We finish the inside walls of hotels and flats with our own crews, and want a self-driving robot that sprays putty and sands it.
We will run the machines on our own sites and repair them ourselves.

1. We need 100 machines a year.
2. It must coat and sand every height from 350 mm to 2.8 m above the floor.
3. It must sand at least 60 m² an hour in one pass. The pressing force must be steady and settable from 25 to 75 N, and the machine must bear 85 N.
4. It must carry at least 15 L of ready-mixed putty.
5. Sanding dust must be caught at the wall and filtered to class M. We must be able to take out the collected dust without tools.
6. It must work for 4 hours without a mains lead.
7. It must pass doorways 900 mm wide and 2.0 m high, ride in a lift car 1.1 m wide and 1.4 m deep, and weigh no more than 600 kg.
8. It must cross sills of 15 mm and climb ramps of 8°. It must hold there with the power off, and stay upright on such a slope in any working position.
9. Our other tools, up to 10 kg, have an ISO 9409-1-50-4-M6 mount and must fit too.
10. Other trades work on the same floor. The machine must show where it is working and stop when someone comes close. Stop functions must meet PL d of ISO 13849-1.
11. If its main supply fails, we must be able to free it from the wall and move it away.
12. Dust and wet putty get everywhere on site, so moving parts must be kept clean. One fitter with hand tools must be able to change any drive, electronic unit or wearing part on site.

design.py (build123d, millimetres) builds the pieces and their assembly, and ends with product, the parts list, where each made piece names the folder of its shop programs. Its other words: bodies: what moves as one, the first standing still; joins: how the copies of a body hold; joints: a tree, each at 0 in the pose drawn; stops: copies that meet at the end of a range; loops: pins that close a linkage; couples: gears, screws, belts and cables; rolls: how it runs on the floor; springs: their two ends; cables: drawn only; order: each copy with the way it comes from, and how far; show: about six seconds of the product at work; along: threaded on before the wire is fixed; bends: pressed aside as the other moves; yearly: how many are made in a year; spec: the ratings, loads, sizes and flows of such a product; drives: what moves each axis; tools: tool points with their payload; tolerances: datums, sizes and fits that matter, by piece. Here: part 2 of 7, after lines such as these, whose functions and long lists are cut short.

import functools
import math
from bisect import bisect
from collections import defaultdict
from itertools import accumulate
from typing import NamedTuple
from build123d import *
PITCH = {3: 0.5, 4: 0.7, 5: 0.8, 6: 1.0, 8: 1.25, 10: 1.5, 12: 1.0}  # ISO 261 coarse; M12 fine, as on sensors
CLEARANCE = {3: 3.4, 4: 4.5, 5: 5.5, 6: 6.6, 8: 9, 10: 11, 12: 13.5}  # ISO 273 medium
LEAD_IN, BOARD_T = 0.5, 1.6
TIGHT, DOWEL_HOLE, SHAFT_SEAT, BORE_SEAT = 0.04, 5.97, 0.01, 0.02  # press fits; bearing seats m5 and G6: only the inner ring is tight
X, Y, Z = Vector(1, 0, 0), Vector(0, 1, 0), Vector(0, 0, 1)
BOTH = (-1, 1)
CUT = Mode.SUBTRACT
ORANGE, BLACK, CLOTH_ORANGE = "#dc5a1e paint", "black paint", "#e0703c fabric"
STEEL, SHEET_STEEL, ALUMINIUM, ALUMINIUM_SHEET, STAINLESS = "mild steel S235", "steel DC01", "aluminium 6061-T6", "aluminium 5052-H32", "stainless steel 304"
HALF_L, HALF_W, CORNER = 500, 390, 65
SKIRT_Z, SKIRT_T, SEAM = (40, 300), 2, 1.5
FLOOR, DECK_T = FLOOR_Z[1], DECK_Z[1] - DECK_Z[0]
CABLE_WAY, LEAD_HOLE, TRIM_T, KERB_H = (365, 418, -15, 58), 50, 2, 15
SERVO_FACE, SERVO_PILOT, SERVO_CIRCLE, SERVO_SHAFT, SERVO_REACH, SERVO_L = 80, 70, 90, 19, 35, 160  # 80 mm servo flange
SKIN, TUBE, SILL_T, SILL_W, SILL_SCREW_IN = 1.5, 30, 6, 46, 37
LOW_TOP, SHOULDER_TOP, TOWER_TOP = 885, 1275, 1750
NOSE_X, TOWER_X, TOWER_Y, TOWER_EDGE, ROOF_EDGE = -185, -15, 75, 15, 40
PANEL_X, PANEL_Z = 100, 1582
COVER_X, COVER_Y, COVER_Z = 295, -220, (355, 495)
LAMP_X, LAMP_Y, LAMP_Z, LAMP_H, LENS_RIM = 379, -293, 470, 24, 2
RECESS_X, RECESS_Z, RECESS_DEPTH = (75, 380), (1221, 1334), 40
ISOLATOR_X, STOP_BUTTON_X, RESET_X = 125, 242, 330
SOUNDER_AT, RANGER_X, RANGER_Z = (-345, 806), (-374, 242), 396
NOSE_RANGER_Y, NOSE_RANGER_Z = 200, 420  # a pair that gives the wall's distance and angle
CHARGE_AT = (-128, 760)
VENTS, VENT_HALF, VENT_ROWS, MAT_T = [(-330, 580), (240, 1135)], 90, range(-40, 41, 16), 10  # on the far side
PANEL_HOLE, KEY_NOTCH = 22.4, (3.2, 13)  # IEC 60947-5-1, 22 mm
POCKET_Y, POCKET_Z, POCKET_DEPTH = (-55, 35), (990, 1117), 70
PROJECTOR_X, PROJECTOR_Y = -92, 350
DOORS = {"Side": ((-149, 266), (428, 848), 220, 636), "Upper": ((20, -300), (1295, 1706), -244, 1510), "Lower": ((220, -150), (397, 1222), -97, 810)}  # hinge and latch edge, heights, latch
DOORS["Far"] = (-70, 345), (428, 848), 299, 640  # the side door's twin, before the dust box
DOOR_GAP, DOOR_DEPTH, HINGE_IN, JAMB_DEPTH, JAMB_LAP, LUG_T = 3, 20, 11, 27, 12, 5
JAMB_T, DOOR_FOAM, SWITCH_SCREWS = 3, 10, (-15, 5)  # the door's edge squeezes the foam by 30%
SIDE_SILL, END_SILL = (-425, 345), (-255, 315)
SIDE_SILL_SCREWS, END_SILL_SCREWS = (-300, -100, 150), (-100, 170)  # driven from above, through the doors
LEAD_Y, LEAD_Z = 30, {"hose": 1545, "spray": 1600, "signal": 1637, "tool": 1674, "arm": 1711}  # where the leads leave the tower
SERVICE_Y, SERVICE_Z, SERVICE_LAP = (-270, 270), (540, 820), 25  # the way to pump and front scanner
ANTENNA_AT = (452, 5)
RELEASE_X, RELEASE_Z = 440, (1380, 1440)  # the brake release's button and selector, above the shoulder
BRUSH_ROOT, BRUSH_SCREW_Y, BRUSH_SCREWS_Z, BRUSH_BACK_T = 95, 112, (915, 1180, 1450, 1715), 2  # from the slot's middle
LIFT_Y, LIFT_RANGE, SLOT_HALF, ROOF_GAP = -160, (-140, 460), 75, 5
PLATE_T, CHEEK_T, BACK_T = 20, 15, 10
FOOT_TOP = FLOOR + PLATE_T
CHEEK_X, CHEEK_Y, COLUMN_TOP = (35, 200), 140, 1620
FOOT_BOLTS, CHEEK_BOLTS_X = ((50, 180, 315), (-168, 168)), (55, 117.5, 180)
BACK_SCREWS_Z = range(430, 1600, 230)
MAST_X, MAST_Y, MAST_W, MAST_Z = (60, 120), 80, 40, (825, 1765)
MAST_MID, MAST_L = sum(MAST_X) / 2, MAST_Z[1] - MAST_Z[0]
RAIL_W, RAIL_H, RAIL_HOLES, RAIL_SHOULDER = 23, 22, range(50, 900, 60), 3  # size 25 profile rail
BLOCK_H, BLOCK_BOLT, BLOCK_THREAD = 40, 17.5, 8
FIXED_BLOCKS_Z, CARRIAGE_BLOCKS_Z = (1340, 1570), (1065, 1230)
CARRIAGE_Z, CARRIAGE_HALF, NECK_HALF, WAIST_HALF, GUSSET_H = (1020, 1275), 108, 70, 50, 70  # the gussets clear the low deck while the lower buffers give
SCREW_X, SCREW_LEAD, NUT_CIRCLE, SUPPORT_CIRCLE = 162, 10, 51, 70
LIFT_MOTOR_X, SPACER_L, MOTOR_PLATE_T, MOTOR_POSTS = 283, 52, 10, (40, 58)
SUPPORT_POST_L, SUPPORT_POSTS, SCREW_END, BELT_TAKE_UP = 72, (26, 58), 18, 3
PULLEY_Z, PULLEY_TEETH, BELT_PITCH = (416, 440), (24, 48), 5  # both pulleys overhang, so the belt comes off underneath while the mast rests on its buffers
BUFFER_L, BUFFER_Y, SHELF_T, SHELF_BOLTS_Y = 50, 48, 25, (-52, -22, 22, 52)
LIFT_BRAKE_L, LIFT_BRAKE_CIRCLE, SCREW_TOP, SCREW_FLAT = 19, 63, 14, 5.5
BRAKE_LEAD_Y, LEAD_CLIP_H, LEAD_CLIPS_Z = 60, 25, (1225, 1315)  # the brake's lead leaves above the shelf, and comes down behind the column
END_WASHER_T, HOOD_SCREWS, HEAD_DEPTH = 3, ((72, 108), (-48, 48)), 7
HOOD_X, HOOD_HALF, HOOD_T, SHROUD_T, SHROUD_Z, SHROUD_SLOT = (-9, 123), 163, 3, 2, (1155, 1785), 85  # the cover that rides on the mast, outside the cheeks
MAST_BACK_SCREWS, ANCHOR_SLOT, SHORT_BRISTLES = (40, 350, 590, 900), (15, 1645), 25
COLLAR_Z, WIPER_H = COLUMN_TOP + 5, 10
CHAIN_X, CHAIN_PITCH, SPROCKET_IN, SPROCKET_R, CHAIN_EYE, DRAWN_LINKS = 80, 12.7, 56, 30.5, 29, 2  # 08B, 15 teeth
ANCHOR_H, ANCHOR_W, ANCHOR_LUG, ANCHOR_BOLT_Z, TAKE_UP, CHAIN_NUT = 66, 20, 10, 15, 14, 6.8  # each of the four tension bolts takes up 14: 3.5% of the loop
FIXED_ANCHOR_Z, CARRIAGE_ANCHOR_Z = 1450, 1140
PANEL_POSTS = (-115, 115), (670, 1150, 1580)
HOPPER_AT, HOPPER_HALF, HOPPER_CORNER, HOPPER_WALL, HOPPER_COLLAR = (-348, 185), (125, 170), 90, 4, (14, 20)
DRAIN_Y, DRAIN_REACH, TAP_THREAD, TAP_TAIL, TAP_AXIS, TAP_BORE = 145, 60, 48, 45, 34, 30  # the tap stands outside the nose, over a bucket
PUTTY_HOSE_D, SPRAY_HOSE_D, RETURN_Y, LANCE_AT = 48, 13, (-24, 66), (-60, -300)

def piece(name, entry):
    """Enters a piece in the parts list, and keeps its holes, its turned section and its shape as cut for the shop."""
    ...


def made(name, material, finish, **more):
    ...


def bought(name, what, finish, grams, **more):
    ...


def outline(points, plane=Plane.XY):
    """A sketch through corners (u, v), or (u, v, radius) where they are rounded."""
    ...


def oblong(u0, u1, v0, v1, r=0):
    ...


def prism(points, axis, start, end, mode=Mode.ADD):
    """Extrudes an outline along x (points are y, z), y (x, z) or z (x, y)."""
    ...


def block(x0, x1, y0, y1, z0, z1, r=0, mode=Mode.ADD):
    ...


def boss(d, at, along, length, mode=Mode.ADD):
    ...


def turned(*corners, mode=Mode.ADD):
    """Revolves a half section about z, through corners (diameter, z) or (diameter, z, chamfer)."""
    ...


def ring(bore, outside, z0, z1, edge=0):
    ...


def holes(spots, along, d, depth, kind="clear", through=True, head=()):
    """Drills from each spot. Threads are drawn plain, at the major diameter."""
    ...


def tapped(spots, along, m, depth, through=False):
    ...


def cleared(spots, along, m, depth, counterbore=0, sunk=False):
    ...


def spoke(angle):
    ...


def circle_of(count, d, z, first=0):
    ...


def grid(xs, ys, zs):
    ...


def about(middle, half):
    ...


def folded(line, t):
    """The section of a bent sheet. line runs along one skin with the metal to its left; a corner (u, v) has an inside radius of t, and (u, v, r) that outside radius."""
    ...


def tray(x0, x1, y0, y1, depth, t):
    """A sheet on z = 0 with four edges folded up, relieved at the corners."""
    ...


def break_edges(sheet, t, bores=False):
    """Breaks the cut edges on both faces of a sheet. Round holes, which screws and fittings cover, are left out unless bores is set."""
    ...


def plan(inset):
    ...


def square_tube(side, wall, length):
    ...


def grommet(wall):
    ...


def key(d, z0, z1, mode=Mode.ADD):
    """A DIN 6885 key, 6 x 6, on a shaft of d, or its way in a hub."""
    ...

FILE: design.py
# ================================================================ Cabinet
SLOT_Y = about(LIFT_Y, SLOT_HALF)
LAMP_SPAN = about(LAMP_Z, LAMP_H / 2 + 0.3)
SERVICE_SCREWS = grid(-HALF_L, (*SERVICE_Y, 0), (SERVICE_Z[0] - 12, SERVICE_Z[1] + 12))


def brush_screws(s):
    return grid(TOWER_X, LIFT_Y + s * BRUSH_SCREW_Y, BRUSH_SCREWS_Z)


def vent_slots(x, z):
    for row in VENT_ROWS:  # the extractor's clean air leaves here, so that none is drawn in at the lift's slot
        prism(oblong(*about(x, VENT_HALF), *about(z + row, 3)), "y", HALF_W - SKIN, HALF_W, CUT)


def corner_cut(sx, sy, x, y, z0, z1):
    """Cuts away an upright corner, from x on the side to y on the end."""
    block(*sorted((sx * x, sx * (HALF_L + 1))), *sorted((sy * abs(y), sy * (HALF_W + 1))), z0, z1, mode=CUT)


@made("Cabinet shell", SHEET_STEEL, ORANGE)
def make_cabinet_shell():
    with BuildPart() as shell:
        start = NOSE_X + SEAM
        prism(folded([(start, -HALF_W), (HALF_L, -HALF_W, CORNER), (HALF_L, HALF_W, CORNER), (start, HALF_W)], SKIN), "z", FLOOR, TOWER_TOP)
        block(NOSE_X, TOWER_X, 0, HALF_W, LOW_TOP, TOWER_TOP, mode=CUT)
        block(NOSE_X, TOWER_X + TOWER_EDGE + 2, -HALF_W, 0, LOW_TOP, TOWER_TOP, mode=CUT)
        prism(folded([(TOWER_X, SLOT_Y[0]), (TOWER_X, -HALF_W, TOWER_EDGE), (PANEL_X, -HALF_W)], SKIN), "z", LOW_TOP + 2, PANEL_Z)
        prism([(NOSE_X, PANEL_Z), (PANEL_X, PANEL_Z, 10), (PANEL_X, TOWER_TOP), (NOSE_X, TOWER_TOP)], "y", -HALF_W, 0, CUT)
        prism([(0, TOWER_TOP), (TOWER_Y, TOWER_TOP, ROOF_EDGE), (TOWER_Y, SHOULDER_TOP, SKIN), (HALF_W + 1, SHOULDER_TOP), (HALF_W + 1, TOWER_TOP + 1), (0, TOWER_TOP + 1)], "x", NOSE_X, HALF_L + 1, CUT)
        corner_cut(1, -1, COVER_X, COVER_Y, *COVER_Z)
        corner_cut(1, 1, LAMP_X, LAMP_Y, *LAMP_SPAN)
        for name in DOORS:
            wide, half, _ = opening(name)
            extrude(outline(oblong(0, wide, -half, half, 2), door_frame(name)), amount=SKIN, mode=CUT)
        prism(oblong(*RECESS_X, *RECESS_Z, 2), "y", -HALF_W, SKIN - HALF_W, CUT)
        vent_slots(*VENTS[1])
        holes([(RANGER_X[1], -HALF_W, RANGER_Z)], Y, PANEL_HOLE, SKIN)
        holes([(-RANGER_X[0], HALF_W, RANGER_Z), (CHARGE_AT[0], HALF_W, CHARGE_AT[1])], -Y, PANEL_HOLE, SKIN)
        holes(brush_screws(-1)[:-1], X, 6.4, SKIN)
        break_edges(shell, SKIN)
    return shell.part


@made("Cabinet nose", SHEET_STEEL, ORANGE)
def make_cabinet_nose():
    with BuildPart() as nose:
        end = NOSE_X - SEAM
        prism(folded([(end, HALF_W), (-HALF_L, HALF_W, CORNER), (-HALF_L, -HALF_W, CORNER), (end, -HALF_W)], SKIN), "z", FLOOR, LOW_TOP)
        corner_cut(-1, 1, COVER_X, COVER_Y, *COVER_Z)
        corner_cut(-1, -1, LAMP_X, LAMP_Y, *LAMP_SPAN)
        holes([(RANGER_X[0], -HALF_W, RANGER_Z), (SOUNDER_AT[0], -HALF_W, SOUNDER_AT[1])], Y, PANEL_HOLE, SKIN)
        holes([(-RANGER_X[1], HALF_W, RANGER_Z)], -Y, PANEL_HOLE, SKIN)
        holes(grid(-HALF_L, about(0, NOSE_RANGER_Y), NOSE_RANGER_Z), X, PANEL_HOLE, SKIN)
        vent_slots(*VENTS[0])
        prism(oblong(*SERVICE_Y, *SERVICE_Z, 15), "x", -HALF_L, SKIN - HALF_L, CUT)
        holes(SERVICE_SCREWS, X, 6.4, SKIN)
        boss(TAP_THREAD + 0.5, TAP.origin, X, SKIN, CUT)
        break_edges(nose, SKIN)
    return nose.part


@made("Service panel", SHEET_STEEL, ORANGE)
def make_service_panel():
    with BuildPart() as panel:
        prism(oblong(*(v + s * SERVICE_LAP for v, s in zip(SERVICE_Y + SERVICE_Z, BOTH * 2)), 12), "x", -HALF_L - SKIN, -HALF_L)
        holes(SERVICE_SCREWS, -X, CLEARANCE[6], SKIN)
        break_edges(panel, SKIN)
    return panel.part


@made("Vent mat", "foam", "black foam")
def make_vent_mat():
    with BuildPart() as mat:  # open-cell filter foam
        block(*about(0, VENT_HALF + 10), *about(0, VENT_ROWS[-1] + 15), 0, MAT_T, 5)
    return mat.part


def slot_brush(s):
    with BuildPart() as brush:  # two shut the lift's slot; the bristles are a leaf here, parted where the bracket stands
        z0, z1, low, high, half = LOW_TOP + 3, TOWER_TOP - 2, CARRIAGE_Z[1] - GUSSET_H, ARM_SEAT, WAIST_HALF
        block(-BRUSH_BACK_T, 0, *sorted((s * BRUSH_ROOT, s * (BRUSH_SCREW_Y + 8))), z0, z1)
        prism([(s * y, z) for y, z in ((BRUSH_ROOT, z0), (0.2, z0), (0.2, low), (half, low), (half, high), (0.2, high), (0.2, z1), (BRUSH_ROOT, z1))], "x", -1.5, -0.5)
        cleared(grid(0, s * BRUSH_SCREW_Y, BRUSH_SCREWS_Z), -X, 5, BRUSH_BACK_T)
    return brush.part


STRIP_BRUSH = "nylon strip brush 860 long with 95 bristles, on a flanged back"


@bought("Near slot brush", STRIP_BRUSH + ", drilled left-hand", "black plastic", 140, material="PA6", flexible=True)
def make_near_slot_brush():
    return slot_brush(-1)


@bought("Far slot brush", STRIP_BRUSH + ", drilled right-hand", "black plastic", 140, material="PA6", flexible=True)
def make_far_slot_brush():
    return slot_brush(1)


@piece("Clinch nut", {"bought": "CLINCH M5"})
def make_clinch_nut():
    with BuildPart() as nut:
        turned((5, -0.9), (6.4, -0.9), (6.4, 0), (8.7, 0), (8.7, 2), (5, 2))
    return nut.part


@made("Scanner cover", SHEET_STEEL, ORANGE)
def make_scanner_cover():
    with BuildPart() as cover:
        prism(folded([(COVER_X + SEAM, -HALF_W), (HALF_L, -HALF_W, CORNER), (HALF_L, COVER_Y - SEAM)], SKIN), "z", COVER_Z[0], COVER_Z[1])
        corner_cut(1, -1, LAMP_X, LAMP_Y, *LAMP_SPAN)
        break_edges(cover, SKIN)
    return cover.part


@made("Corner panel", SHEET_STEEL, ORANGE)
def make_corner_panel():
    with BuildPart() as panel:
        x, z = PANEL_X - 2, PANEL_Z + 2
        prism(folded([(TOWER_X, SLOT_Y[0]), (TOWER_X, -HALF_W, TOWER_EDGE), (x, -HALF_W)], SKIN), "z", z, TOWER_TOP)
        fillet(panel.edges().filter_by(Axis.Y).sort_by_distance((x, -HALF_W, z))[0], 8)
        holes(brush_screws(-1)[-1:], X, 6.4, SKIN)
        break_edges(panel, SKIN)
    return panel.part


@made("Low deck", SHEET_STEEL, ORANGE)
def make_low_deck():
    with BuildPart() as deck:
        prism(plan(SKIN), "z", LOW_TOP - SKIN, LOW_TOP)
        block(TOWER_X + 6, HALF_L, -HALF_W, HALF_W, 0, LOW_TOP, mode=CUT)
        extrude(outline(hopper_plan(2), Plane((*HOPPER_AT, LOW_TOP), X, -Z)), amount=SKIN, mode=CUT)
        holes([(HOPPER_AT[0], RETURN_Y[0], LOW_TOP)], -Z, PANEL_HOLE, SKIN)
        for s in BOTH:
            cleared(grid(about(PROJECTOR_X, 15), s * PROJECTOR_Y, LOW_TOP), -Z, 5, SKIN)
            boss(10, (PROJECTOR_X, s * PROJECTOR_Y, LOW_TOP), -Z, SKIN, CUT)
    return deck.part


@made("Tower front", SHEET_STEEL, ORANGE)
def make_tower_front():
    with BuildPart() as front:
        far = HALF_W - SKIN
        prism([(SLOT_Y[1], LOW_TOP), (far, LOW_TOP), (far, SHOULDER_TOP), (TOWER_Y, SHOULDER_TOP, SKIN), (TOWER_Y, TOWER_TOP, ROOF_EDGE), (SLOT_Y[1], TOWER_TOP)], "x", TOWER_X, TOWER_X + SKIN)
        boss(LEAD_HOLE, (TOWER_X, LEAD_Y, LEAD_Z["hose"]), X, SKIN, CUT)
        holes([(TOWER_X, LEAD_Y, z) for lead, z in LEAD_Z.items() if lead != "hose"], X, PANEL_HOLE, SKIN)
        holes(brush_screws(1), X, 6.4, SKIN)
        break_edges(front, SKIN)
    return front.part


@made("Roof", SHEET_STEEL, ORANGE)
def make_roof():
    with BuildPart() as roof:
        far = HALF_W - SKIN
        prism(folded([(far, SHOULDER_TOP), (TOWER_Y, SHOULDER_TOP), (TOWER_Y, TOWER_TOP, ROOF_EDGE), (-far, TOWER_TOP)], SKIN), "x", TOWER_X + SKIN, HALF_L)
        prism([(TOWER_X + SKIN, -far, TOWER_EDGE - SKIN), *plan(SKIN)[1:3], (TOWER_X + SKIN, far)], "z", LOW_TOP, TOWER_TOP + 1, Mode.INTERSECT)
        block(TOWER_X - ROOF_GAP, *MAST_WAY[1:], TOWER_TOP - SKIN, TOWER_TOP, SKIN, CUT)
        holes(grid(RELEASE_X, TOWER_Y, RELEASE_Z), -Y, PANEL_HOLE, SKIN)
        holes([(*ANTENNA_AT, TOWER_TOP)], -Z, PANEL_HOLE, SKIN)
    return roof.part


@made("Side sill", STEEL, ORANGE)
def make_side_sill():
    with BuildPart() as sill:
        block(*SIDE_SILL, SKIN - HALF_W, SKIN + SILL_W - HALF_W, 0, SILL_T)
        holes(grid(SIDE_SILL_SCREWS, SILL_SCREW_IN - HALF_W, 0), Z, 7.5, SILL_T)
    return sill.part


@made("End sill", STEEL, ORANGE)
def make_end_sill():
    with BuildPart() as sill:
        block(HALF_L - SKIN - SILL_W, HALF_L - SKIN, *END_SILL, 0, SILL_T)
        holes(grid(HALF_L - SILL_SCREW_IN, END_SILL_SCREWS, 0), Z, 7.5, SILL_T)
    return sill.part


@made("Deck rail", STEEL, ORANGE)
def make_deck_rail():
    return square_tube(TUBE, 2, 2 * (HALF_W - SKIN))


@made("Deck post", STEEL, ORANGE)
def make_deck_post():
    return square_tube(TUBE, 2, LOW_TOP - SKIN - TUBE - FLOOR - SILL_T)


@made("End rail", STEEL, ORANGE)
def make_end_rail():
    return square_tube(TUBE, 2, 2 * (HALF_W - CORNER))


@made("Side rail", STEEL, ORANGE)
def make_side_rail():
    return square_tube(TUBE, 2, 420)


@made("Control recess", SHEET_STEEL, ORANGE)
def make_control_recess():
    with BuildPart() as recess:
        tray(RECESS_X[0] - SKIN, RECESS_X[1] + SKIN, RECESS_Z[0] - SKIN, RECESS_Z[1] + SKIN, RECESS_DEPTH, SKIN)
        holes(grid((ISOLATOR_X, STOP_BUTTON_X, RESET_X), sum(RECESS_Z) / 2, 0), Z, PANEL_HOLE, SKIN)
        block(*about(ISOLATOR_X, KEY_NOTCH[0] / 2), sum(RECESS_Z) / 2, sum(RECESS_Z) / 2 + KEY_NOTCH[1], 0, SKIN, mode=CUT)
    return recess.part


# Doors: x runs from the hinge edge of the opening to the latch edge, z inward, and y = 0 is half way up
def door_frame(name):
    (hinge, _), high, *_ = DOORS[name]
    s = {"Side": -1, "Far": 1}.get(name)
    return Plane((hinge, s * HALF_W, sum(high) / 2), X, Y * -s) if s else Plane((HALF_L, hinge, sum(high) / 2), -Y, -X)


def opening(name):
    """Width, half height and the latch's place."""
    across, high, latch, latch_z = DOORS[name]
    at = Vector(abs(latch - across[0]), (latch_z - sum(high) / 2) * door_frame(name).y_dir.Z)
    return abs(across[1] - across[0]), (high[1] - high[0]) / 2, at


POCKET = [DOORS["Lower"][0][0] - y for y in POCKET_Y[::-1]] + [z - sum(DOORS["Lower"][1]) / 2 for z in POCKET_Z]


def door(name):
    wide, half, latch = opening(name)
    with BuildPart() as leaf:
        tray(DOOR_GAP, wide - DOOR_GAP, *about(0, half - DOOR_GAP), DOOR_DEPTH, SKIN)
        holes([latch], Z, PANEL_HOLE, SKIN)
        for s in BOTH:
            holes([(DOOR_GAP + HINGE_IN, s * (half - DOOR_GAP), HINGE_IN)], Y * -s, 6.3, SKIN)
        if name == "Lower":
            block(*POCKET, 0, SKIN, 2, CUT)
        break_edges(leaf, SKIN)
    return leaf.part


def switch_seat(name):
    """The switch looks at the latch's cam from 2 mm, so it tells that the door is both shut and latched."""
    wide, _, latch = opening(name)
    return Vector(wide - 3, latch.Y - CAM_RAMP[1] - 24, JAMB_DEPTH + JAMB_T)


def jamb(name):
    wide, half, _ = opening(name)
    with BuildPart() as frame:
        block(-JAMB_LAP, wide + JAMB_LAP, *about(0, half + JAMB_LAP), JAMB_DEPTH, JAMB_DEPTH + JAMB_T, 4)
        block(JAMB_LAP, wide - JAMB_LAP, *about(0, half - JAMB_LAP), JAMB_DEPTH, JAMB_DEPTH + JAMB_T, 4, CUT)
        tapped([switch_seat(name) + Y * y for y in SWITCH_SCREWS], -Z, 3, JAMB_T, True)
    return frame.part


def jamb_web(name):
    wide, half, _ = opening(name)
    with BuildPart() as web:  # makes a beam of jamb and skin, where the latch pulls
        block(wide + 2, wide + 2 + JAMB_T, -half, half, SKIN, JAMB_DEPTH)
    return web.part


def door_gasket(name):
    wide, half, _ = opening(name)
    with BuildPart() as gasket:  # against rattle and splashes; open at the hinge, as the cabinet is vented anyway
        block(40, wide - 1, *about(0, half - 1), JAMB_DEPTH - DOOR_FOAM, JAMB_DEPTH, 1)
        block(0, wide - JAMB_LAP, *about(0, half - JAMB_LAP), JAMB_DEPTH - DOOR_FOAM, JAMB_DEPTH, 4, CUT)
    return gasket.part


@made("Side door", SHEET_STEEL, ORANGE)
def make_side_door():
    return door("Side")


@made("Side jamb", STEEL, ORANGE)
def make_side_jamb():
    return jamb("Side")


@made("Side jamb web", STEEL, ORANGE)
def make_side_jamb_web():
    return jamb_web("Side")


@made("Side gasket", "foam", "black foam")
def make_side_gasket():
    return door_gasket("Side")


@made("Upper door", SHEET_STEEL, ORANGE)
def make_upper_door():
    return door("Upper")


@made("Upper jamb", STEEL, ORANGE)
def make_upper_jamb():
    return jamb("Upper")


@made("Upper jamb web", STEEL, ORANGE)
def make_upper_jamb_web():
    return jamb_web("Upper")


@made("Upper gasket", "foam", "black foam")
def make_upper_gasket():
    return door_gasket("Upper")


@made("Lower door", SHEET_STEEL, ORANGE)
def make_lower_door():
    return door("Lower")


@made("Lower jamb", STEEL, ORANGE)
def make_lower_jamb():
    return jamb("Lower")


@made("Lower jamb web", STEEL, ORANGE)
def make_lower_jamb_web():
    return jamb_web("Lower")


@made("Lower gasket", "foam", "black foam")
def make_lower_gasket():
    return door_gasket("Lower")


@made("Hinge lug", STEEL, ORANGE)
def make_hinge_lug():
    with BuildPart() as lug:
        prism(oblong(-22, 22, SKIN, JAMB_DEPTH), "y", *about(0, LUG_T / 2))
        holes([(0, -LUG_T / 2, HINGE_IN)], Y, DOWEL_HOLE, LUG_T, "ream")
    return lug.part


@made("Hinge block", STEEL, ORANGE)
def make_hinge_block():
    with BuildPart() as corner:  # stiffens the door's corner round its pin
        prism(oblong(DOOR_GAP + SKIN, 38, 2 * SKIN, DOOR_DEPTH, 1), "y", *about(0, LUG_T / 2))
        holes([(DOOR_GAP + HINGE_IN, -LUG_T / 2, HINGE_IN)], Y, 6.3, LUG_T)
    return corner.part


@piece("Dowel 6x16", {"bought": "ISO2338 6x16"})
def make_dowel_6x16():
    with BuildPart() as pin:
        ring(0, 6, 0, 16, 0.6)
    return pin.part


@bought("Hinge washer", "nylon spacer 6.3 x 12 x 2.8", "white plastic", 1, material="PA6")
def make_hinge_washer():
    with BuildPart() as washer:
        ring(6.3, 12, 0, DOOR_GAP - 0.2)
    return washer.part


@made("Projector pocket", SHEET_STEEL, ORANGE)
def make_projector_pocket():
    with BuildPart() as pocket:
        x0, x1, y0, y1 = POCKET
        prism(folded([(y1 + SKIN, SKIN), (y1 + SKIN, POCKET_DEPTH + 3), (y0 - SKIN, POCKET_DEPTH + 3), (y0 - SKIN, SKIN)], SKIN), "x", x0, x1)
        cleared(grid(about((x0 + x1) / 2, 15), y0, POCKET_DEPTH / 2), -Y, 5, SKIN)
        boss(10, ((x0 + x1) / 2, y0, POCKET_DEPTH / 2), -Y, SKIN, CUT)
    return pocket.part


@made("Pocket side", SHEET_STEEL, ORANGE)
def make_pocket_side():
    with BuildPart() as side:
        y0, y1 = POCKET[2] - SKIN, POCKET[3] + SKIN
        prism([(y0, SKIN), (y1, SKIN), (y1, POCKET_DEPTH + 3, 3), (y0, POCKET_DEPTH + 3, 3)], "x", 0, SKIN)
    return side.part


@made("Lamp lens", "PC", "#35f0a8 plastic")
def make_lamp_lens():
    with BuildPart() as lens:
        with BuildLine() as corner:
            FilletPolyline((LAMP_X - 10, -HALF_W), (HALF_L, -HALF_W), (HALF_L, LAMP_Y + 10), radius=CORNER)
        half = [(-0.5, -0.2), (SKIN, 0), (SKIN, 8), (SKIN + LENS_RIM, 7.9)]  # window and rim, with draft
        sweep(outline([(v - HALF_W, s * (LAMP_H / 2 + z)) for s in BOTH for v, z in half[::s]], Plane.YZ.offset(LAMP_X - 10)), corner.wire())
        bevel = [(-11, SKIN), (2.3, SKIN), (5.3, -1), (-11, -1)]  # the window's ends leave the mould along the diagonal
        for end in ([(LAMP_X + u, v - HALF_W) for u, v in bevel], [(HALF_L - v, LAMP_Y - u) for u, v in bevel]):
            prism(end, "z", -LAMP_H, LAMP_H, CUT)
    return lens.part


@bought("Lamp strip", "green LED strip 24 V 2 W, self-adhesive, with lead", "white plastic", 12)
def make_lamp_strip():
    with BuildPart() as strip:
        inset = SKIN + LENS_RIM
        prism(folded([(LAMP_X, inset - HALF_W), (HALF_L - inset, inset - HALF_W, CORNER - inset), (HALF_L - inset, LAMP_Y)], 4), "z", -6, 6)
    return strip.part


# Panel fittings: the panel's face is z = 0, and a ring nut draws the M22 barrel down
def barrel_thread(length):
    return [{"male": True, "d": 22, "pitch": 1, "from": [0, 0, 0], "to": [0, 0, -length]}]


def panel_nut():
    with BuildPart() as nut:
        prism([(p.X, p.Y) for p in circle_of(6, 31, 0)], "z", -5, 0)
        boss(22, (0, 0, 0), -Z, 5, CUT)
    return nut.part


@bought("Ring nut", "ring nut M22 x 1", "black plastic", 4, threads=[{"male": False, "d": 22, "pitch": 1, "from": [0, 0, 0], "to": [0, 0, -5]}])
def make_ring_nut():
    return panel_nut()


@bought("Isolator", "lockable rotary main switch 22 mm, 60 V 4 A, two poles, short body with key lug", "dark grey plastic", 180, threads=barrel_thread(12))
def make_isolator():
    with BuildPart() as switch:  # opens the contactor inside each pack, so that no lead stays live
        block(-34, 34, -32, 32, 0, 12, 4)
        block(-29, 29, -27, 27, 8, 12, 3, CUT)
        turned((0, -24), (22, -24, 1), (22, 0), (48, 0), (48, 16, 2), (0, 16))
        block(-5, 5, -22, 22, 16, 26, 3)
        block(*about(0, KEY_NOTCH[0] / 2 - 0.15), 0, KEY_NOTCH[1] - 0.4, 0.2 - SKIN, 0)
    return switch.part


@bought("Stop button", "emergency stop button 22 mm, 40 mm mushroom, two NC contacts", "red plastic", 60, threads=barrel_thread(12))
def make_stop_button():
    with BuildPart() as button:
        revolve(outline([(0, -24), (11, -24), (11, 0), (16, 0), (16, 14), (11, 14), (11, 22), (20, 22), (20, 36, 9), (0, 36)], Plane.XZ), Axis.Z)
    return button.part


@bought("Reset button", "push button 22 mm, stainless, 24 V", "stainless steel", 35, threads=barrel_thread(12))
def make_reset_button():
    with BuildPart() as button:
        turned((0, -24), (22, -24, 1), (22, 0), (29, 0), (29, 7, 2), (20, 7), (20, 9, 1), (0, 9))
    return button.part


@bought("Release button", "hold-to-run push button 22 mm with protective collar, 60 V 4 A", "stainless steel", 40, threads=barrel_thread(12))
def make_release_button():
    with BuildPart() as button:
        turned((0, -24), (22, -24, 1), (22, 0), (30, 0), (30, 14, 1), (24, 14), (24, 9), (0, 9))
    return button.part


@bought("Release selector", "rotary selector switch 22 mm, 60 V 4 A, two poles: off, wheels, lift, J1 to J6", "black plastic", 60, threads=barrel_thread(12))
def make_release_selector():
    with BuildPart() as switch:
        turned((0, -24), (22, -24, 1), (22, 0), (44, 0), (44, 3), (28, 3), (28, 12, 2), (0, 12))
        block(-3, 3, -13, 13, 10, 22, 2)
    return switch.part


@bought("Sounder", "voice sounder 24 V 5 W, panel mount", "black plastic", 150, threads=barrel_thread(12))
def make_sounder():
    with BuildPart() as sounder:
        block(-47, 47, -42, 42, 0, 4, 4)
        turned((0, -18), (22, -18, 1), (22, 0), (76, 0), (76, 6), (70, 6), (50, 9), (0, 9))
        for p in circle_of(10, 38, 9) + circle_of(5, 18, 9) + grid((-39, 39), (-34, 34), 4):
            boss(5, p, -Z, 2, CUT)
    return sounder.part


@bought("Side ranger", "laser range sensor 24 V 1 W, panel mount", "black plastic", 50, threads=barrel_thread(12))
def make_side_ranger():
    with BuildPart() as sensor:
        block(-29, 29, -16, 16, 0, 3, 3)
        boss(22, (0, 0, 0), -Z, 14)
        for x in (-13, 13):
            boss(16, (x, 0, 3), -Z, 1.5, CUT)
    return sensor.part


@bought("Charge socket", "charging socket 60 V 50 A with pilot contact and cap", "black plastic", 90, threads=barrel_thread(12))
def make_charge_socket():
    with BuildPart() as socket:
        turned((0, -20), (22, -20, 1), (22, 0), (44, 0), (44, 4), (36, 4), (36, 10, 2), (0, 10))
    return socket.part


@bought("Antenna", "Wi-Fi puck antenna", "black plastic", 60, threads=barrel_thread(12))
def make_antenna():
    with BuildPart() as puck:
        turned((0, -14), (22, -14, 1), (22, 0), (54, 0), (50, 16, 3), (0, 16))
    return puck.part


@bought("Cable gland", "cable gland M22, clamps 6 to 13", "black plastic", 15, threads=barrel_thread(10))
def make_cable_gland():
    with BuildPart() as gland:
        turned((13, -10), (22, -10, 1), (22, 0), (28, 0), (28, 5), (24, 5), (24, 18, 3), (13, 18))
    return gland.part


UNION_ENDS = -30, 26


@bought("Hose union", "bulkhead union 25 MPa, M22 x 1 barrel, a 3/8 nipple at each end for a hose's swivel nut", "stainless steel", 110, threads=barrel_thread(12))
def make_hose_union():
    with BuildPart() as union:  # both spray hoses are bought with swaged ends, and unscrew here
        turned((6, UNION_ENDS[0]), (16, UNION_ENDS[0], 1), (16, -12), (22, -12, 1), (22, 1), (16, 1), (16, UNION_ENDS[1], 1), (6, UNION_ENDS[1]))
        prism([(p.X, p.Y) for p in circle_of(6, 31, 0)], "z", 0, 8)
        boss(6, (0, 0, 0), Z, 8, CUT)
    return union.part


@bought("Union nut", "bulkhead lock nut M22 x 1, stainless", "stainless steel", 10, threads=[{"male": False, "d": 22, "pitch": 1, "from": [0, 0, 0], "to": [0, 0, -5]}])
def make_union_nut():
    return panel_nut()


@bought("Hose grommet", "rubber grommet 42 x 50 for 1.5 mm sheet", "black rubber", 12, material="rubber")
def make_hose_grommet():
    return grommet(SKIN)


LATCH, CAM_Z = "flush quarter-turn latch, zinc alloy, with detent spring", -JAMB_DEPTH - JAMB_T - 0.1
CAM_T, CAM_RAMP, CAM_RAMP_DEG = 5, (9, 20), 20  # the ramp draws the door onto its foam
CAM_EDGE_Z = CAM_Z - (CAM_RAMP[1] - CAM_RAMP[0]) * math.tan(math.radians(CAM_RAMP_DEG))


@bought("Latch body", LATCH, "black paint", 110, threads=barrel_thread(12))
def make_latch_body():
    with BuildPart() as latch:
        with BuildSketch():
            SlotOverall(116, 28, rotation=90)
        extrude(amount=5)
        chamfer(latch.edges().group_by(Axis.Z)[-1], 1.5)
        boss(22, (0, 0, 0), -Z, 20)
        for s in BOTH:
            block(-7, 7, *about(s * 32, 17), 3, 5, 5, CUT)
        turned((0, -20), (14, -20), (14, 0), (19, 0), (19, 5), (0, 5), mode=CUT)
    return latch.part

@bought("Latch spindle", LATCH, "black paint", 35)
def make_latch_spindle():
    with BuildPart() as spindle:
        turned((0, CAM_Z), (17, CAM_Z), (17, -20), (13.9, -20), (13.9, 0), (18.8, 0), (18.8, 5), (0, 5))
        block(-2, 2, -9, 9, 5, 9, 1)
        block(-4, 4, -4, 4, CAM_Z - CAM_T + 0.2, CAM_Z, 1)
        tapped([(0, 0, CAM_Z - CAM_T + 0.2)], Z, 5, 12)
    return spindle.part


@made("Latch cam", STEEL, "zinc steel")
def make_latch_cam():
    with BuildPart() as cam:
        block(-11, 60, -11, CAM_RAMP[1], CAM_Z - CAM_T, CAM_Z, 5)
        prism([(CAM_RAMP[0], CAM_Z), (CAM_RAMP[1], CAM_Z), (CAM_RAMP[1], CAM_EDGE_Z)], "x", -11, 60, CUT)
        block(-4.1, 4.1, -4.1, 4.1, CAM_Z - CAM_T, CAM_Z, 0.5, CUT)
    return cam.part


@bought("Door switch", "inductive door switch 24 V, two channels, 5 mm range", "black plastic", 25)
def make_door_switch():
    with BuildPart() as switch:
        block(-9, 9, -22, 22, 0, 10, 2)
        cleared(grid(0, SWITCH_SCREWS, 10), -Z, 3, 10, 3)
    return switch.part


PROJECTOR = "red line projector 24 V 6 W on a tilting bracket"
BEAM, LAMP_MIDDLE = Vector(0, -math.cos(math.radians(30)), -math.sin(math.radians(30))), Vector(0, 0, 44)


@bought("Line projector", PROJECTOR, "#8c1418 paint", 260)
def make_line_projector():
    with BuildPart() as lamp:
        block(-34, 34, -14, 14, 0, 8)
        for s in BOTH:
            prism([(-14, 8), (14, 8), (10, 54, 8), (-10, 54, 8)], "x", s * 31, s * 34)
        boss(14, LAMP_MIDDLE - X * 37, X, 74)
        boss(58, LAMP_MIDDLE - BEAM * 20, BEAM, 42)
        boss(48, LAMP_MIDDLE + BEAM * 22, -BEAM, 4, CUT)
        tapped(grid((-15, 15), 0, 0), Z, 5, 8, True)
    return lamp.part


@bought("Projector lens", PROJECTOR, "#ff3030 plastic", 20)
def make_projector_lens():
    with BuildPart() as lens:
        revolve(outline([(0, 0), (24, 0), (24, 7, 5), (0, 8)], Plane.XZ), Axis.Z)
    return lens.part


# ================================================================ Lift
CHEEK_MID, BACK_X = CHEEK_Y + CHEEK_T / 2, CHEEK_X[1] + BACK_T
MAST_FOOT_Z, SUPPORT_Z = MAST_Z[0] - PLATE_T, FOOT_TOP + SUPPORT_POST_L + PLATE_T
SHELF_Z, BUFFER_POST_L = MAST_Z[0] + LIFT_RANGE[1] + BUFFER_L, MAST_FOOT_Z + LIFT_RANGE[0] - BUFFER_L - SUPPORT_Z
LIMIT_Z = [MAST_FOOT_Z + PLATE_T / 2 + end for end in LIFT_RANGE]
ARM_SEAT = CARRIAGE_Z[1] + PLATE_T
MAST_END_BOLTS, MAST_DOWELS = (about(MAST_MID, 16), about(0, MAST_Y)), (-12, 12)


def block_bolts(heights):
    return [z for middle in heights for z in about(middle, BLOCK_BOLT)]


def motor_posts(z):
    return grid(about(LIFT_MOTOR_X, MOTOR_POSTS[0]), about(0, MOTOR_POSTS[1]), z)


def support_posts(z):
    return grid(about(SCREW_X, SUPPORT_POSTS[0]), about(0, SUPPORT_POSTS[1]), z)


def round_screw(count, d, z, first=0):
    return [p + X * SCREW_X for p in circle_of(count, d, z, first)]


def mast_dowels(z):
    return grid(MAST_MID, [y + v for y in MAST_END_BOLTS[1] for v in MAST_DOWELS], z)


@made("Column foot", ALUMINIUM, "aluminium")
def make_column_foot():
    with BuildPart() as foot:
        block(25, 337, -179, 179, FLOOR, FOOT_TOP, 10)
        tapped(support_posts(FOOT_TOP) + motor_posts(FOOT_TOP), -Z, 6, PLATE_T, True)
        cleared(grid(*FOOT_BOLTS, FOOT_TOP), -Z, 8, PLATE_T)
        cleared(grid(CHEEK_BOLTS_X, about(0, CHEEK_MID), FLOOR), Z, 8, PLATE_T, 9)
    return foot.part


@made("Support plate", ALUMINIUM, "aluminium")
def make_support_plate():
    with BuildPart() as plate:
        block(*about(SCREW_X, 36), -70, 70, SUPPORT_Z - PLATE_T, SUPPORT_Z, 10)
        holes([(SCREW_X, 0, SUPPORT_Z)], -Z, 57, PLATE_T, "ream")  # FK20 support
        tapped(round_screw(4, SUPPORT_CIRCLE, SUPPORT_Z, 45), -Z, 6, 15)
        cleared(support_posts(SUPPORT_Z), -Z, 6, PLATE_T, HEAD_DEPTH)
        cleared(grid(SCREW_X, about(0, BUFFER_Y), SUPPORT_Z), -Z, 6, PLATE_T)
    return plate.part


@made("Support post", ALUMINIUM, "aluminium")
def make_support_post():
    with BuildPart() as post:
        ring(CLEARANCE[8], 22, 0, SUPPORT_POST_L, LEAD_IN)
    return post.part


@made("Column cheek", ALUMINIUM, "aluminium")
def make_column_cheek():
    with BuildPart() as cheek:
        sides = about(0, CHEEK_T / 2)
        prism(oblong(*CHEEK_X, FOOT_TOP, COLUMN_TOP), "y", *sides)
        for z in (590, 850, 1110):
            prism(oblong(85, 150, *about(z, 95), 25), "y", *sides, CUT)
        cleared(grid(about(MAST_MID, BLOCK_BOLT), sides[1], block_bolts(FIXED_BLOCKS_Z)), -Y, 6, CHEEK_T)
        tapped(grid(CHEEK_BOLTS_X, 0, FOOT_TOP), Z, 8, 16)
        tapped(grid(CHEEK_X[1], 0, BACK_SCREWS_Z), -X, 6, 17)
    return cheek.part


SHELF_BOLTS, ANCHOR_BOLTS = grid(BACK_X, SHELF_BOLTS_Y, SHELF_Z + SHELF_T / 2), grid(BACK_X, 0, about(FIXED_ANCHOR_Z, ANCHOR_BOLT_Z))
BRAKE_LEAD_Z = SHELF_Z + SHELF_T + 10


@made("Column back", ALUMINIUM, "aluminium")
def make_column_back():
    with BuildPart() as back:
        half = CHEEK_Y + CHEEK_T
        prism([(-half, FOOT_TOP), (-55, FOOT_TOP), (-55, 460, 15), (55, 460, 15), (55, FOOT_TOP), (half, FOOT_TOP), (half, COLUMN_TOP), (-half, COLUMN_TOP)], "x", CHEEK_X[1], BACK_X)
        for z in (830, 1110):
            prism(oblong(-80, 80, *about(z, 110), 30), "x", CHEEK_X[1], BACK_X, CUT)
        cleared(grid(BACK_X, about(0, CHEEK_MID), BACK_SCREWS_Z) + ANCHOR_BOLTS, -X, 6, BACK_T)
        cleared(SHELF_BOLTS, -X, 8, BACK_T)
        tapped(grid(BACK_X, *PANEL_POSTS), -X, 6, BACK_T, True)
        tapped(grid(BACK_X, 75, LIMIT_Z) + grid(BACK_X, BRAKE_LEAD_Y, BRAKE_LEAD_Z), -X, 12, BACK_T, True)
        tapped(grid(BACK_X, BRAKE_LEAD_Y, LEAD_CLIPS_Z), -X, 4, BACK_T, True)
    return back.part


@bought("Lead gland", "cable gland M12 x 1, clamps 3 to 6", "nickel", 12, threads=[{"male": True, "d": 12, "pitch": PITCH[12], "from": [0, 0, 0], "to": [0, 0, -10]}])
def make_lead_gland():
    with BuildPart() as gland:
        turned((4, -10, 1), (12, -10, 1), (12, 0), (16, 0), (16, 12, 2), (4, 12, 1))
    return gland.part


@bought("Lead clip", "stand-off cable clip for a 4 lead, 25 high, with M4 stud", "black plastic", 3, threads=[{"male": True, "d": 4, "pitch": PITCH[4], "from": [0, 0, 0], "to": [0, 0, -8]}])
def make_lead_clip():
    with BuildPart() as clip:
        turned((0, -8), (4, -8, 0.4), (4, 0), (9, 0), (9, LEAD_CLIP_H + 5, 1), (0, LEAD_CLIP_H + 5))
        boss(4, (-5, 0, LEAD_CLIP_H), X, 10, CUT)
        block(-5, 5, -1.5, 1.5, LEAD_CLIP_H, LEAD_CLIP_H + 5, mode=CUT)
    return clip.part


@made("Buffer post", ALUMINIUM, "aluminium")
def make_buffer_post():
    with BuildPart() as post:  # leads a blow on the lower buffer straight back into the screw's support plate
        ring(0, 25, 0, BUFFER_POST_L, LEAD_IN)
        for z, way in ((0, Z), (BUFFER_POST_L, -Z)):
            tapped([Z * z], way, 6, 14)
    return post.part


@made("Screw shelf", ALUMINIUM, "aluminium")
def make_screw_shelf():
    with BuildPart() as shelf:
        prism([(126, -64, 10), (CHEEK_X[1], -64), (CHEEK_X[1], 64), (126, 64, 10)], "z", 0, SHELF_T)
        holes([(SCREW_X, 0, SHELF_T)], -Z, 42 + BORE_SEAT, SHELF_T, "ream")  # bearing 6004, which slides here as the column grows
        tapped(round_screw(3, LIFT_BRAKE_CIRCLE, SHELF_T), -Z, 4, 10)
        tapped(grid(SCREW_X, about(0, BUFFER_Y), 0), Z, 6, 14)
        tapped(grid(CHEEK_X[1], SHELF_BOLTS_Y, SHELF_T / 2), -X, 8, 17)
    return shelf.part


LIFT_BRAKE = "spring-applied brake 3.2 N m, 24 V 12 W, flat, with D-bore hub"  # on the screw itself: the load turns it with 2 N m


@bought("Screw brake", LIFT_BRAKE, "blackened steel", 400)
def make_screw_brake():
    with BuildPart() as magnet:
        turned((28, 0), (71, 0), (71, LIFT_BRAKE_L, LEAD_IN), (28, LIFT_BRAKE_L), (28, 6), (54, 6), (54, 3), (28, 3))
        holes(circle_of(3, LIFT_BRAKE_CIRCLE, LIFT_BRAKE_L), -Z, CLEARANCE[4], LIFT_BRAKE_L, head=(9, HEAD_DEPTH))
    return magnet.part


@bought("Screw brake disc", LIFT_BRAKE, "steel", 50)
def make_screw_brake_disc():
    with BuildPart() as disc:
        turned((SCREW_TOP, 1, LEAD_IN), (24, 1), (24, 3.1), (53.8, 3.1), (53.8, 5.9), (24, 5.9), (24, 13), (SCREW_TOP, 13))
        block(SCREW_FLAT, SCREW_TOP / 2 + 1, -5, 5, 2, 13)
    return disc.part


@bought("Lift buffer", "polyurethane buffer 25 x 50 with M6 stud", "black rubber", 35, threads=[{"male": True, "d": 6, "pitch": 1, "from": [0, 0, 0], "to": [0, 0, -12]}])
def make_lift_buffer():
    with BuildPart() as buffer:
        turned((0, -12), (6, -12, 0.6), (6, 0), (25, 0), (25, BUFFER_L, 3), (0, BUFFER_L))
    return buffer.part


@bought("Limit sensor", "inductive proximity sensor M12 x 1, 24 V, 4 mm range", "nickel", 25, threads=[{"male": True, "d": 12, "pitch": PITCH[12], "from": [0, 0, 0], "to": [0, 0, -11]}])
def make_limit_sensor():
    with BuildPart() as sensor:
        ring(0, 12, -11, 18, 1)
        prism([(p.X, p.Y) for p in circle_of(6, 19, 0)], "z", 0, 4)
    return sensor.part


@made("Mast upright", ALUMINIUM, "aluminium")
def make_mast_upright():
    with BuildPart() as upright:  # milled all round; each rail lies on a seat and against a shoulder
        x, y, edge, rise = (MAST_X[1] - MAST_X[0]) / 2, MAST_W / 2, RAIL_W / 2, RAIL_SHOULDER
        prism([(-x, -y), (x, -y), (x, y + rise), (edge, y + rise), (edge, y), (-x - rise, y), (-x - rise, edge), (-x, edge)], "z", 0, MAST_L)
        tapped(grid(-x, 0, RAIL_HOLES), X, 6, 14)
        tapped(grid(0, y, RAIL_HOLES), -Y, 6, 14)
        tapped(grid(x, 0, MAST_BACK_SCREWS), -X, 4, 10)
        for z, way in ((0, Z), (MAST_L, -Z)):
            tapped(grid([v - MAST_MID for v in MAST_END_BOLTS[0]], 0, z), way, 8, 16)
            holes(grid(0, MAST_DOWELS, z), way, DOWEL_HOLE, 9, "ream", False)
            for p in grid(0, MAST_DOWELS, z):
                boss(DOWEL_HOLE, p, way, 10, CUT)  # reamed to the drill's cone
    return upright.part


@made("Mast head", ALUMINIUM, BLACK)
def make_mast_head():
    with BuildPart() as head:
        block(*MAST_X, -102, 102, 0, PLATE_T, 5)
        cleared(grid(*MAST_END_BOLTS, PLATE_T) + grid(about(CHAIN_X, 11), 20, PLATE_T), -Z, 8, PLATE_T, 9)
        holes(mast_dowels(PLATE_T), -Z, 6, PLATE_T, "ream")
        tapped(grid(*HOOD_SCREWS, PLATE_T), -Z, 5, 12)
    return head.part


@made("Mast hood", ALUMINIUM_SHEET, BLACK)
def make_mast_hood():
    with BuildPart() as hood:  # with the shrouds and the back it shuts in rails and chain, and fills the roof's collar at every height of the lift
        front, rear = HOOD_X
        prism([(front, -HOOD_HALF, 2 * SHROUD_T), (rear, -HOOD_HALF), (rear, HOOD_HALF), (front, HOOD_HALF, 2 * SHROUD_T)], "z", 0, HOOD_T)
        cleared(grid(*HOOD_SCREWS, 0), Z, 5, HOOD_T)
        break_edges(hood, HOOD_T)
    return hood.part


@made("Mast shroud", ALUMINIUM_SHEET, BLACK)
def make_mast_shroud():
    with BuildPart() as shroud:
        prism(folded([(HOOD_X[1], HOOD_HALF), (HOOD_X[0], HOOD_HALF), (HOOD_X[0], SHROUD_SLOT)], SHROUD_T), "z", *about(0, (SHROUD_Z[1] - SHROUD_Z[0]) / 2))
    return shroud.part


def mast_back_screws():
    return grid(HOOD_X[1], about(0, MAST_Y), [MAST_Z[0] + z for z in MAST_BACK_SCREWS[1:]])


@made("Mast back", ALUMINIUM_SHEET, BLACK)
def make_mast_back():
    with BuildPart() as back:
        side = [(ANCHOR_SLOT[0], ANCHOR_SLOT[1], 5), (ANCHOR_SLOT[0], SHROUD_Z[0], 3), (CHEEK_Y - 3, SHROUD_Z[0], 3), (CHEEK_Y - 3, SHROUD_Z[1] - 0.5, 0)]
        prism(side + [(-y, z, r) for y, z, r in side[::-1]], "x", MAST_X[1], HOOD_X[1])
        cleared(mast_back_screws(), -X, 4, HOOD_T, sunk=True)
        break_edges(back, HOOD_T)
    return back.part


def cover_brush(back, bristles, top, parted):
    """back: width and thickness of what is stuck on, from y = 0 up. The bristles are a leaf here, parted (from, to, length left) where something stands in their slot"""
    with BuildPart() as brush:
        block(*about(0, back[1] / 2), 0, back[0], SHROUD_Z[0], top)
        block(-0.5, 0.5, -bristles, 0, SHROUD_Z[0], top)
        block(-1, 1, -bristles, -parted[2], *parted[:2], mode=CUT)
    return brush.part


@bought("Bracket brush", "self-adhesive nylon strip brush 630 long with 85 bristles", "black plastic", 45, material="PA6", flexible=True)
def make_bracket_brush():
    return cover_brush((15, BRUSH_BACK_T), SHROUD_SLOT - 0.2, SHROUD_Z[1] - 1, (SHROUD_Z[0], ARM_SEAT, SHROUD_SLOT - WAIST_HALF - 0.3))


@bought("Anchor brush", "self-adhesive nylon strip brush 495 long with 25 bristles", "black plastic", 18, material="PA6", flexible=True)
def make_anchor_brush():
    return cover_brush((12, BRUSH_BACK_T), SHORT_BRISTLES - 0.2, ANCHOR_SLOT[1] + 5, (*about(FIXED_ANCHOR_Z, ANCHOR_H / 2), SHORT_BRISTLES - ANCHOR_W / 2))


@bought("Cheek brush", "self-adhesive nylon strip brush 630 long with 25 bristles on a T-shaped back", "black plastic", 20, material="PA6", flexible=True)
def make_cheek_brush():
    return cover_brush((1.5, 8), SHORT_BRISTLES, SHROUD_Z[1] - 1, (SHROUD_Z[0], COLUMN_TOP, HOOD_HALF - SHROUD_T - 1.5 - CHEEK_Y - CHEEK_T))


MAST_WAY = TOWER_X + SKIN, HOOD_X[1] + ROOF_GAP, *about(LIFT_Y, HOOD_HALF + ROOF_GAP)


@made("Roof collar", SHEET_STEEL, ORANGE)
def make_roof_collar():
    with BuildPart() as collar:  # the lowered hood stays within it
        x0, x1, y0, y1 = MAST_WAY
        prism(folded([(x0, y1), (x1, y1), (x1, y0), (x0, y0)], SKIN), "z", COLLAR_Z, TOWER_TOP - SKIN)
    return collar.part


@bought("Mast wiper", "self-adhesive felt wiper strip 10 x 5, 780 long", "grey felt", 12, material="felt")
def make_mast_wiper():
    with BuildPart() as wiper:
        block(*MAST_WAY, 0, WIPER_H, SKIN)
        block(*HOOD_X, *about(LIFT_Y, HOOD_HALF), 0, WIPER_H, mode=CUT)
        block(TOWER_X, 0, *about(LIFT_Y, SHROUD_SLOT), 0, WIPER_H, mode=CUT)
    return wiper.part


@made("Mast foot", ALUMINIUM, "aluminium")
def make_mast_foot():
    with BuildPart() as foot:
        block(MAST_X[0], CHEEK_X[1] - 2, -100, 100, 0, PLATE_T, 5)
        cleared(grid(*MAST_END_BOLTS, 0) + grid(about(CHAIN_X, 11), 20, 0), Z, 8, PLATE_T, 9)
        holes(mast_dowels(0), Z, 6, PLATE_T, "ream")
        holes([(SCREW_X, 0, 0)], Z, 40, PLATE_T, "ream")
        tapped(round_screw(6, NUT_CIRCLE, 0, 30), Z, 6, 15)
    return foot.part


GUIDE = "linear guide size 25, profile rail 940 long with two blocks"


def rail_section(play):
    side = [(RAIL_W / 2 + play, 0), (RAIL_W / 2 + play, 8), (RAIL_W / 2 - 3 + play, 11), (RAIL_W / 2 - 3 + play, 14), (RAIL_W / 2 + play, 17), (RAIL_W / 2 + play, RAIL_H + play)]
    return [(h, w) for w, h in side] + [(h, -w) for w, h in side[::-1]]


@bought("Guide rail", GUIDE, "steel", 3000)
def make_guide_rail():
    with BuildPart() as rail:
        prism(rail_section(0), "z", 0, MAST_L)
        holes(grid(RAIL_H, 0, RAIL_HOLES), -X, 7, RAIL_H, head=(11, 9))
    return rail.part


@bought("Guide block", GUIDE, "steel", 510)
def make_guide_block():
    with BuildPart() as slider:
        block(5.5, BLOCK_H, -24, 24, -29, 29)
        block(6, BLOCK_H - 1, -23, 23, -42, 42)  # end caps with wipers
        prism(rail_section(0.04), "z", -42, 42, CUT)
        tapped(grid(BLOCK_H, about(0, BLOCK_BOLT), about(0, BLOCK_BOLT)), -X, 6, BLOCK_THREAD)
    return slider.part


BALL_SCREW = "ball screw 25 x 10 with flanged nut, ends machined"


@bought("Ball screw", BALL_SCREW, "steel", 3500, threads=[{"male": True, "d": 20, "pitch": 1, "from": [0, 0, PULLEY_Z[1]], "to": [0, 0, PULLEY_Z[1] + 13]}])
def make_ball_screw():
    with BuildPart() as screw:
        (z0, z1), low, top, seat = PULLEY_Z, SUPPORT_Z + 23, SHELF_Z + SHELF_T, 20 + SHAFT_SEAT
        turned((0, z0 + 0.5), (SCREW_END, z0 + 0.5, 1), (SCREW_END, z1), (20, z1), (20, low), (25, low), (25, top - 13), (seat, top - 13), (seat, top, 1), (SCREW_TOP, top), (SCREW_TOP, top + 15, 1), (0, top + 15))
        block(SCREW_END / 2 - 3.5, SCREW_END, -2.99, 2.99, z0 + 2, z1 - 2, mode=CUT)
        block(SCREW_FLAT, SCREW_TOP, *about(0, SCREW_TOP), top + 1, top + 15, mode=CUT)
        tapped([Z * (z0 + 0.5)], Z, 6, 16)
    return screw.part


@bought("Parallel key", "parallel key DIN 6885, 6 x 6 x 20", "steel", 6, material="steel C45")
def make_parallel_key():
    with BuildPart() as feather:
        block(SCREW_END / 2 - 3.5, SCREW_END / 2 + 2.5, -3, 3, 2, 22)
    return feather.part


@bought("Ball nut", BALL_SCREW, "steel", 520)
def make_ball_nut():
    with BuildPart() as nut:
        turned((25.1, -12), (62, -12, LEAD_IN), (62, 0), (39.96, 0), (39.96, 55, 1), (25.1, 55))
        cleared(circle_of(6, NUT_CIRCLE, 0, 30), -Z, 6, 12)
    return nut.part


SUPPORT = "screw support FK20 with a pair of angular-contact bearings 7204"


@bought("Screw support", SUPPORT, "blackened steel", 950)
def make_screw_support():
    with BuildPart() as support:
        block(-34, 34, -34, 34, 0, 22, 6)
        boss(56.96, (0, 0, 0), -Z, 30)
        turned((0, -30), (32, -30), (32, -22), (38, -22), (38, 6), (32, 6), (32, 22), (0, 22), mode=CUT)
        cleared(circle_of(4, SUPPORT_CIRCLE, 22, 45), -Z, 6, 22, 10)
    return support.part


@bought("Support inner ring", SUPPORT, "steel", 200)
def make_support_inner_ring():
    with BuildPart() as inner:
        turned((20, -31), (31.9, -31), (31.9, -21.95), (37.95, -21.95), (37.95, 5.95), (31.9, 5.95), (31.9, 23), (20, 23))
    return inner.part


@bought("Screw lock nut", "bearing lock nut M20 x 1", "blackened steel", 45, threads=[{"male": False, "d": 20, "pitch": 1, "from": [0, 0, 0], "to": [0, 0, -11]}])
def make_screw_lock_nut():
    with BuildPart() as nut:
        block(-15, 15, -15, 15, -11, 0, 6)
        boss(20, (0, 0, 0), -Z, 11, CUT)
    return nut.part


def bearing_ring(bore, outside, wide, inner):
    with BuildPart() as race:  # the row of balls is a ridge on the inner ring, in the outer ring's groove
        ring(bore, outside, 0, wide, 0.3)
        if inner:
            ring(outside - 1, outside + wide / 2, *about(wide / 2, wide / 4))
        else:
            turned((0, wide / 4 - 0.03), (bore + wide / 2, wide / 4 - 0.03), (bore + wide / 2, 0.75 * wide + 0.03), (0, 0.75 * wide + 0.03), mode=CUT)
    return race.part


TOP_BEARING = "sealed ball bearing 6004-2RS, 20 x 42 x 12"


@bought("Bearing 6004 inner", TOP_BEARING, "steel", 23)
def make_bearing_6004_inner():
    return bearing_ring(20, 27, 12, True)


@bought("Bearing 6004 outer", TOP_BEARING, "steel", 46)
def make_bearing_6004_outer():
    return bearing_ring(27.1, 42, 12, False)


PULLEY_D = [round(teeth * BELT_PITCH / math.pi - 1.14, 1) for teeth in PULLEY_TEETH]  # HTD 5M tip diameters


def pulley(d, bore, flanged):
    with BuildPart() as wheel:
        wide = PULLEY_Z[1] - PULLEY_Z[0]
        ring(bore, d, 0, wide, LEAD_IN)
        for z in (0, wide - 3) if flanged else ():
            ring(d - 2, d + 7, z, z + 3)
        key(bore, 0, wide, CUT)
        tapped([(-d / 2, 0, wide / 2)], X, 5, (d - bore) / 2 + 0.5, True)
    return wheel.part


@bought("Motor pulley", "timing pulley HTD 5M, 24 teeth, bore 19 with keyway and set screw", "aluminium", 60)
def make_motor_pulley():
    return pulley(PULLEY_D[0], SERVO_SHAFT, True)


@bought("Screw pulley", "timing pulley HTD 5M, 48 teeth, bore 18 with keyway and set screw", "aluminium", 270)
def make_screw_pulley():
    return pulley(PULLEY_D[1], SCREW_END, False)


@bought("End washer", "shaft end washer 6.6 x 28 x 3", "blackened steel", 13, material=STEEL)
def make_end_washer():
    with BuildPart() as washer:
        ring(CLEARANCE[6], 28, -END_WASHER_T, 0)
    return washer.part


@bought("Lift belt", "timing belt HTD 425-5M, 15 wide", "black rubber", 30, material="rubber")
def make_lift_belt():
    with BuildPart() as belt:
        span = LIFT_MOTOR_X - SCREW_X
        touch = spoke(math.degrees(math.acos((PULLEY_D[1] - PULLEY_D[0]) / 2 / span)))
        for more, mode in ((2.5, Mode.ADD), (0, CUT)):
            small, large = (d / 2 + more for d in PULLEY_D)
            a, b = touch * large, X * span + touch * small
            with BuildSketch():
                with BuildLine():
                    ThreePointArc((a.X, a.Y), (-large, 0), (a.X, -a.Y))
                    Line((a.X, -a.Y), (b.X, -b.Y))
                    ThreePointArc((b.X, -b.Y), (span + small, 0), (b.X, b.Y))
                    Line((b.X, b.Y), (a.X, a.Y))
                make_face()
            extrude(amount=7.5, both=True, mode=mode)
    return belt.part


@made("Spacer", ALUMINIUM, "aluminium")
def make_spacer():
    with BuildPart() as spacer:
        ring(CLEARANCE[6], 18, 0, SPACER_L, LEAD_IN)
    return spacer.part


@made("Motor plate", ALUMINIUM, "aluminium")
def make_motor_plate():
    with BuildPart() as plate:
        block(*about(LIFT_MOTOR_X, 52), -70, 70, 0, MOTOR_PLATE_T, 10)
        holes([(LIFT_MOTOR_X, 0, MOTOR_PLATE_T)], -Z, SERVO_PILOT, MOTOR_PLATE_T, "ream")
        tapped([p + X * LIFT_MOTOR_X for p in circle_of(4, SERVO_CIRCLE, MOTOR_PLATE_T, 45)], -Z, 6, MOTOR_PLATE_T, True)
        with BuildSketch(), Locations(*motor_posts(0)):
            SlotCenterToCenter(2 * BELT_TAKE_UP, CLEARANCE[6])
        extrude(amount=MOTOR_PLATE_T, mode=CUT)
    return plate.part


@made("Sprocket lug", ALUMINIUM, "aluminium")
def make_sprocket_lug():
    with BuildPart() as lug:
        prism([(-20, 0), (20, 0), (20, SPROCKET_IN + 18, 15), (-20, SPROCKET_IN + 18, 15)], "y", 10, 30)
        tapped([(0, 30, SPROCKET_IN)], -Y, 10, 20, True)
        tapped(grid((-11, 11), 20, 0), Z, 8, 16)
    return lug.part


IDLER = "idler sprocket 08B, 15 teeth, with ball bearing"


@bought("Sprocket hub", IDLER, "steel", 50)
def make_sprocket_hub():
    with BuildPart() as hub:
        turned((10.1, -10), (20, -10), (20, -4), (26, -4), (26, 4), (20, 4), (20, 10), (10.1, 10))
    return hub.part


@bought("Sprocket", IDLER, "blackened steel", 130)
def make_sprocket():
    with BuildPart() as sprocket:
        turned((20.1, -6), (42, -6), (42, -3.5), (65, -3.5, 1), (65, 3.5, 1), (42, 3.5), (42, 6), (20.1, 6), (20.1, 4.05), (26.05, 4.05), (26.05, -4.05), (20.1, -4.05))
        with PolarLocations(SPROCKET_R, 15):
            Cylinder(4.4, 8, mode=CUT)
    return sprocket.part


def chain_anchor(reach):
    with BuildPart() as anchor:  # each chain's bolt goes through a lug of its own, between two nuts
        side = [(0, ANCHOR_H / 2, 0), (reach + 13, ANCHOR_H / 2, 2), (reach + 13, ANCHOR_H / 2 - ANCHOR_LUG, 2), (reach - 13, ANCHOR_H / 2 - ANCHOR_LUG, 4.5)]
        prism(side + [(x, -z, r) for x, z, r in side[::-1]], "y", *about(0, ANCHOR_W / 2))
        for s in BOTH:
            cleared([(reach, 0, s * ANCHOR_H / 2)], Z * -s, 8, ANCHOR_LUG)
        tapped(grid(0, 0, about(0, ANCHOR_BOLT_Z)), X, 6, min(17, reach - 13), reach - 13 < 17)
    return anchor.part


@made("Fixed anchor", ALUMINIUM, "aluminium")
def make_fixed_anchor():
    return chain_anchor(CHEEK_X[1] - CHAIN_X - SPROCKET_R)


@made("Carriage anchor", ALUMINIUM, "aluminium")
def make_carriage_anchor():
    return chain_anchor(CHAIN_X - SPROCKET_R - PLATE_T)


TENSION_THREAD = -ANCHOR_LUG - CHAIN_NUT - 1.7, CHAIN_NUT + TAKE_UP


@bought("Chain tension bolt", "chain tension bolt M8 x 40 for 08B roller chain", "zinc steel", 30, threads=[{"male": True, "d": 8, "pitch": 1.25, "from": [0, 0, TENSION_THREAD[1]], "to": [0, 0, TENSION_THREAD[0]]}])
def make_chain_tension_bolt():
    with BuildPart() as bolt:
        ring(0, 8, TENSION_THREAD[0], TENSION_THREAD[1] + 1, 0.8)
        block(-6, 6, -5.5, 5.5, TENSION_THREAD[1], CHAIN_EYE + 6)
        boss(4.5, (0, -6, CHAIN_EYE), Y, 12, CUT)
    return bolt.part


@piece("Chain nut", {"bought": "ISO4032 M8"})
def make_chain_nut():
    with BuildPart() as nut:
        prism([(p.X, p.Y) for p in circle_of(6, 15, 0, 30)], "z", 0, CHAIN_NUT)
        boss(8, (0, 0, 0), Z, CHAIN_NUT, CUT)
    return nut.part


def chain_links(count):
    """ISO 606 08B-1, from a connecting link's free pin along z."""
    with BuildPart() as chain:
        for k in range(count):
            for s in BOTH:
                prism(oblong(-5.5, 5.5, k * CHAIN_PITCH - 5.5, (k + 1) * CHAIN_PITCH + 5.5, 5), "y", *((s * 3.9, s * 5.5) if k % 2 else (s * 5.7, s * 7.3)))
        for k in range(count + 1):
            boss(4.45, (0, -8.5, k * CHAIN_PITCH), Y, 17)
        for k in range(1, count + 1):
            boss(8.5, (0, -3.9, k * CHAIN_PITCH), Y, 7.8)
    return chain.part


@bought("Lift chain", "roller chain 08B-1, 61 pitches and a connecting link, 18 kN breaking load", "blackened steel", 30)
def make_lift_chain():
    return chain_links(DRAWN_LINKS)
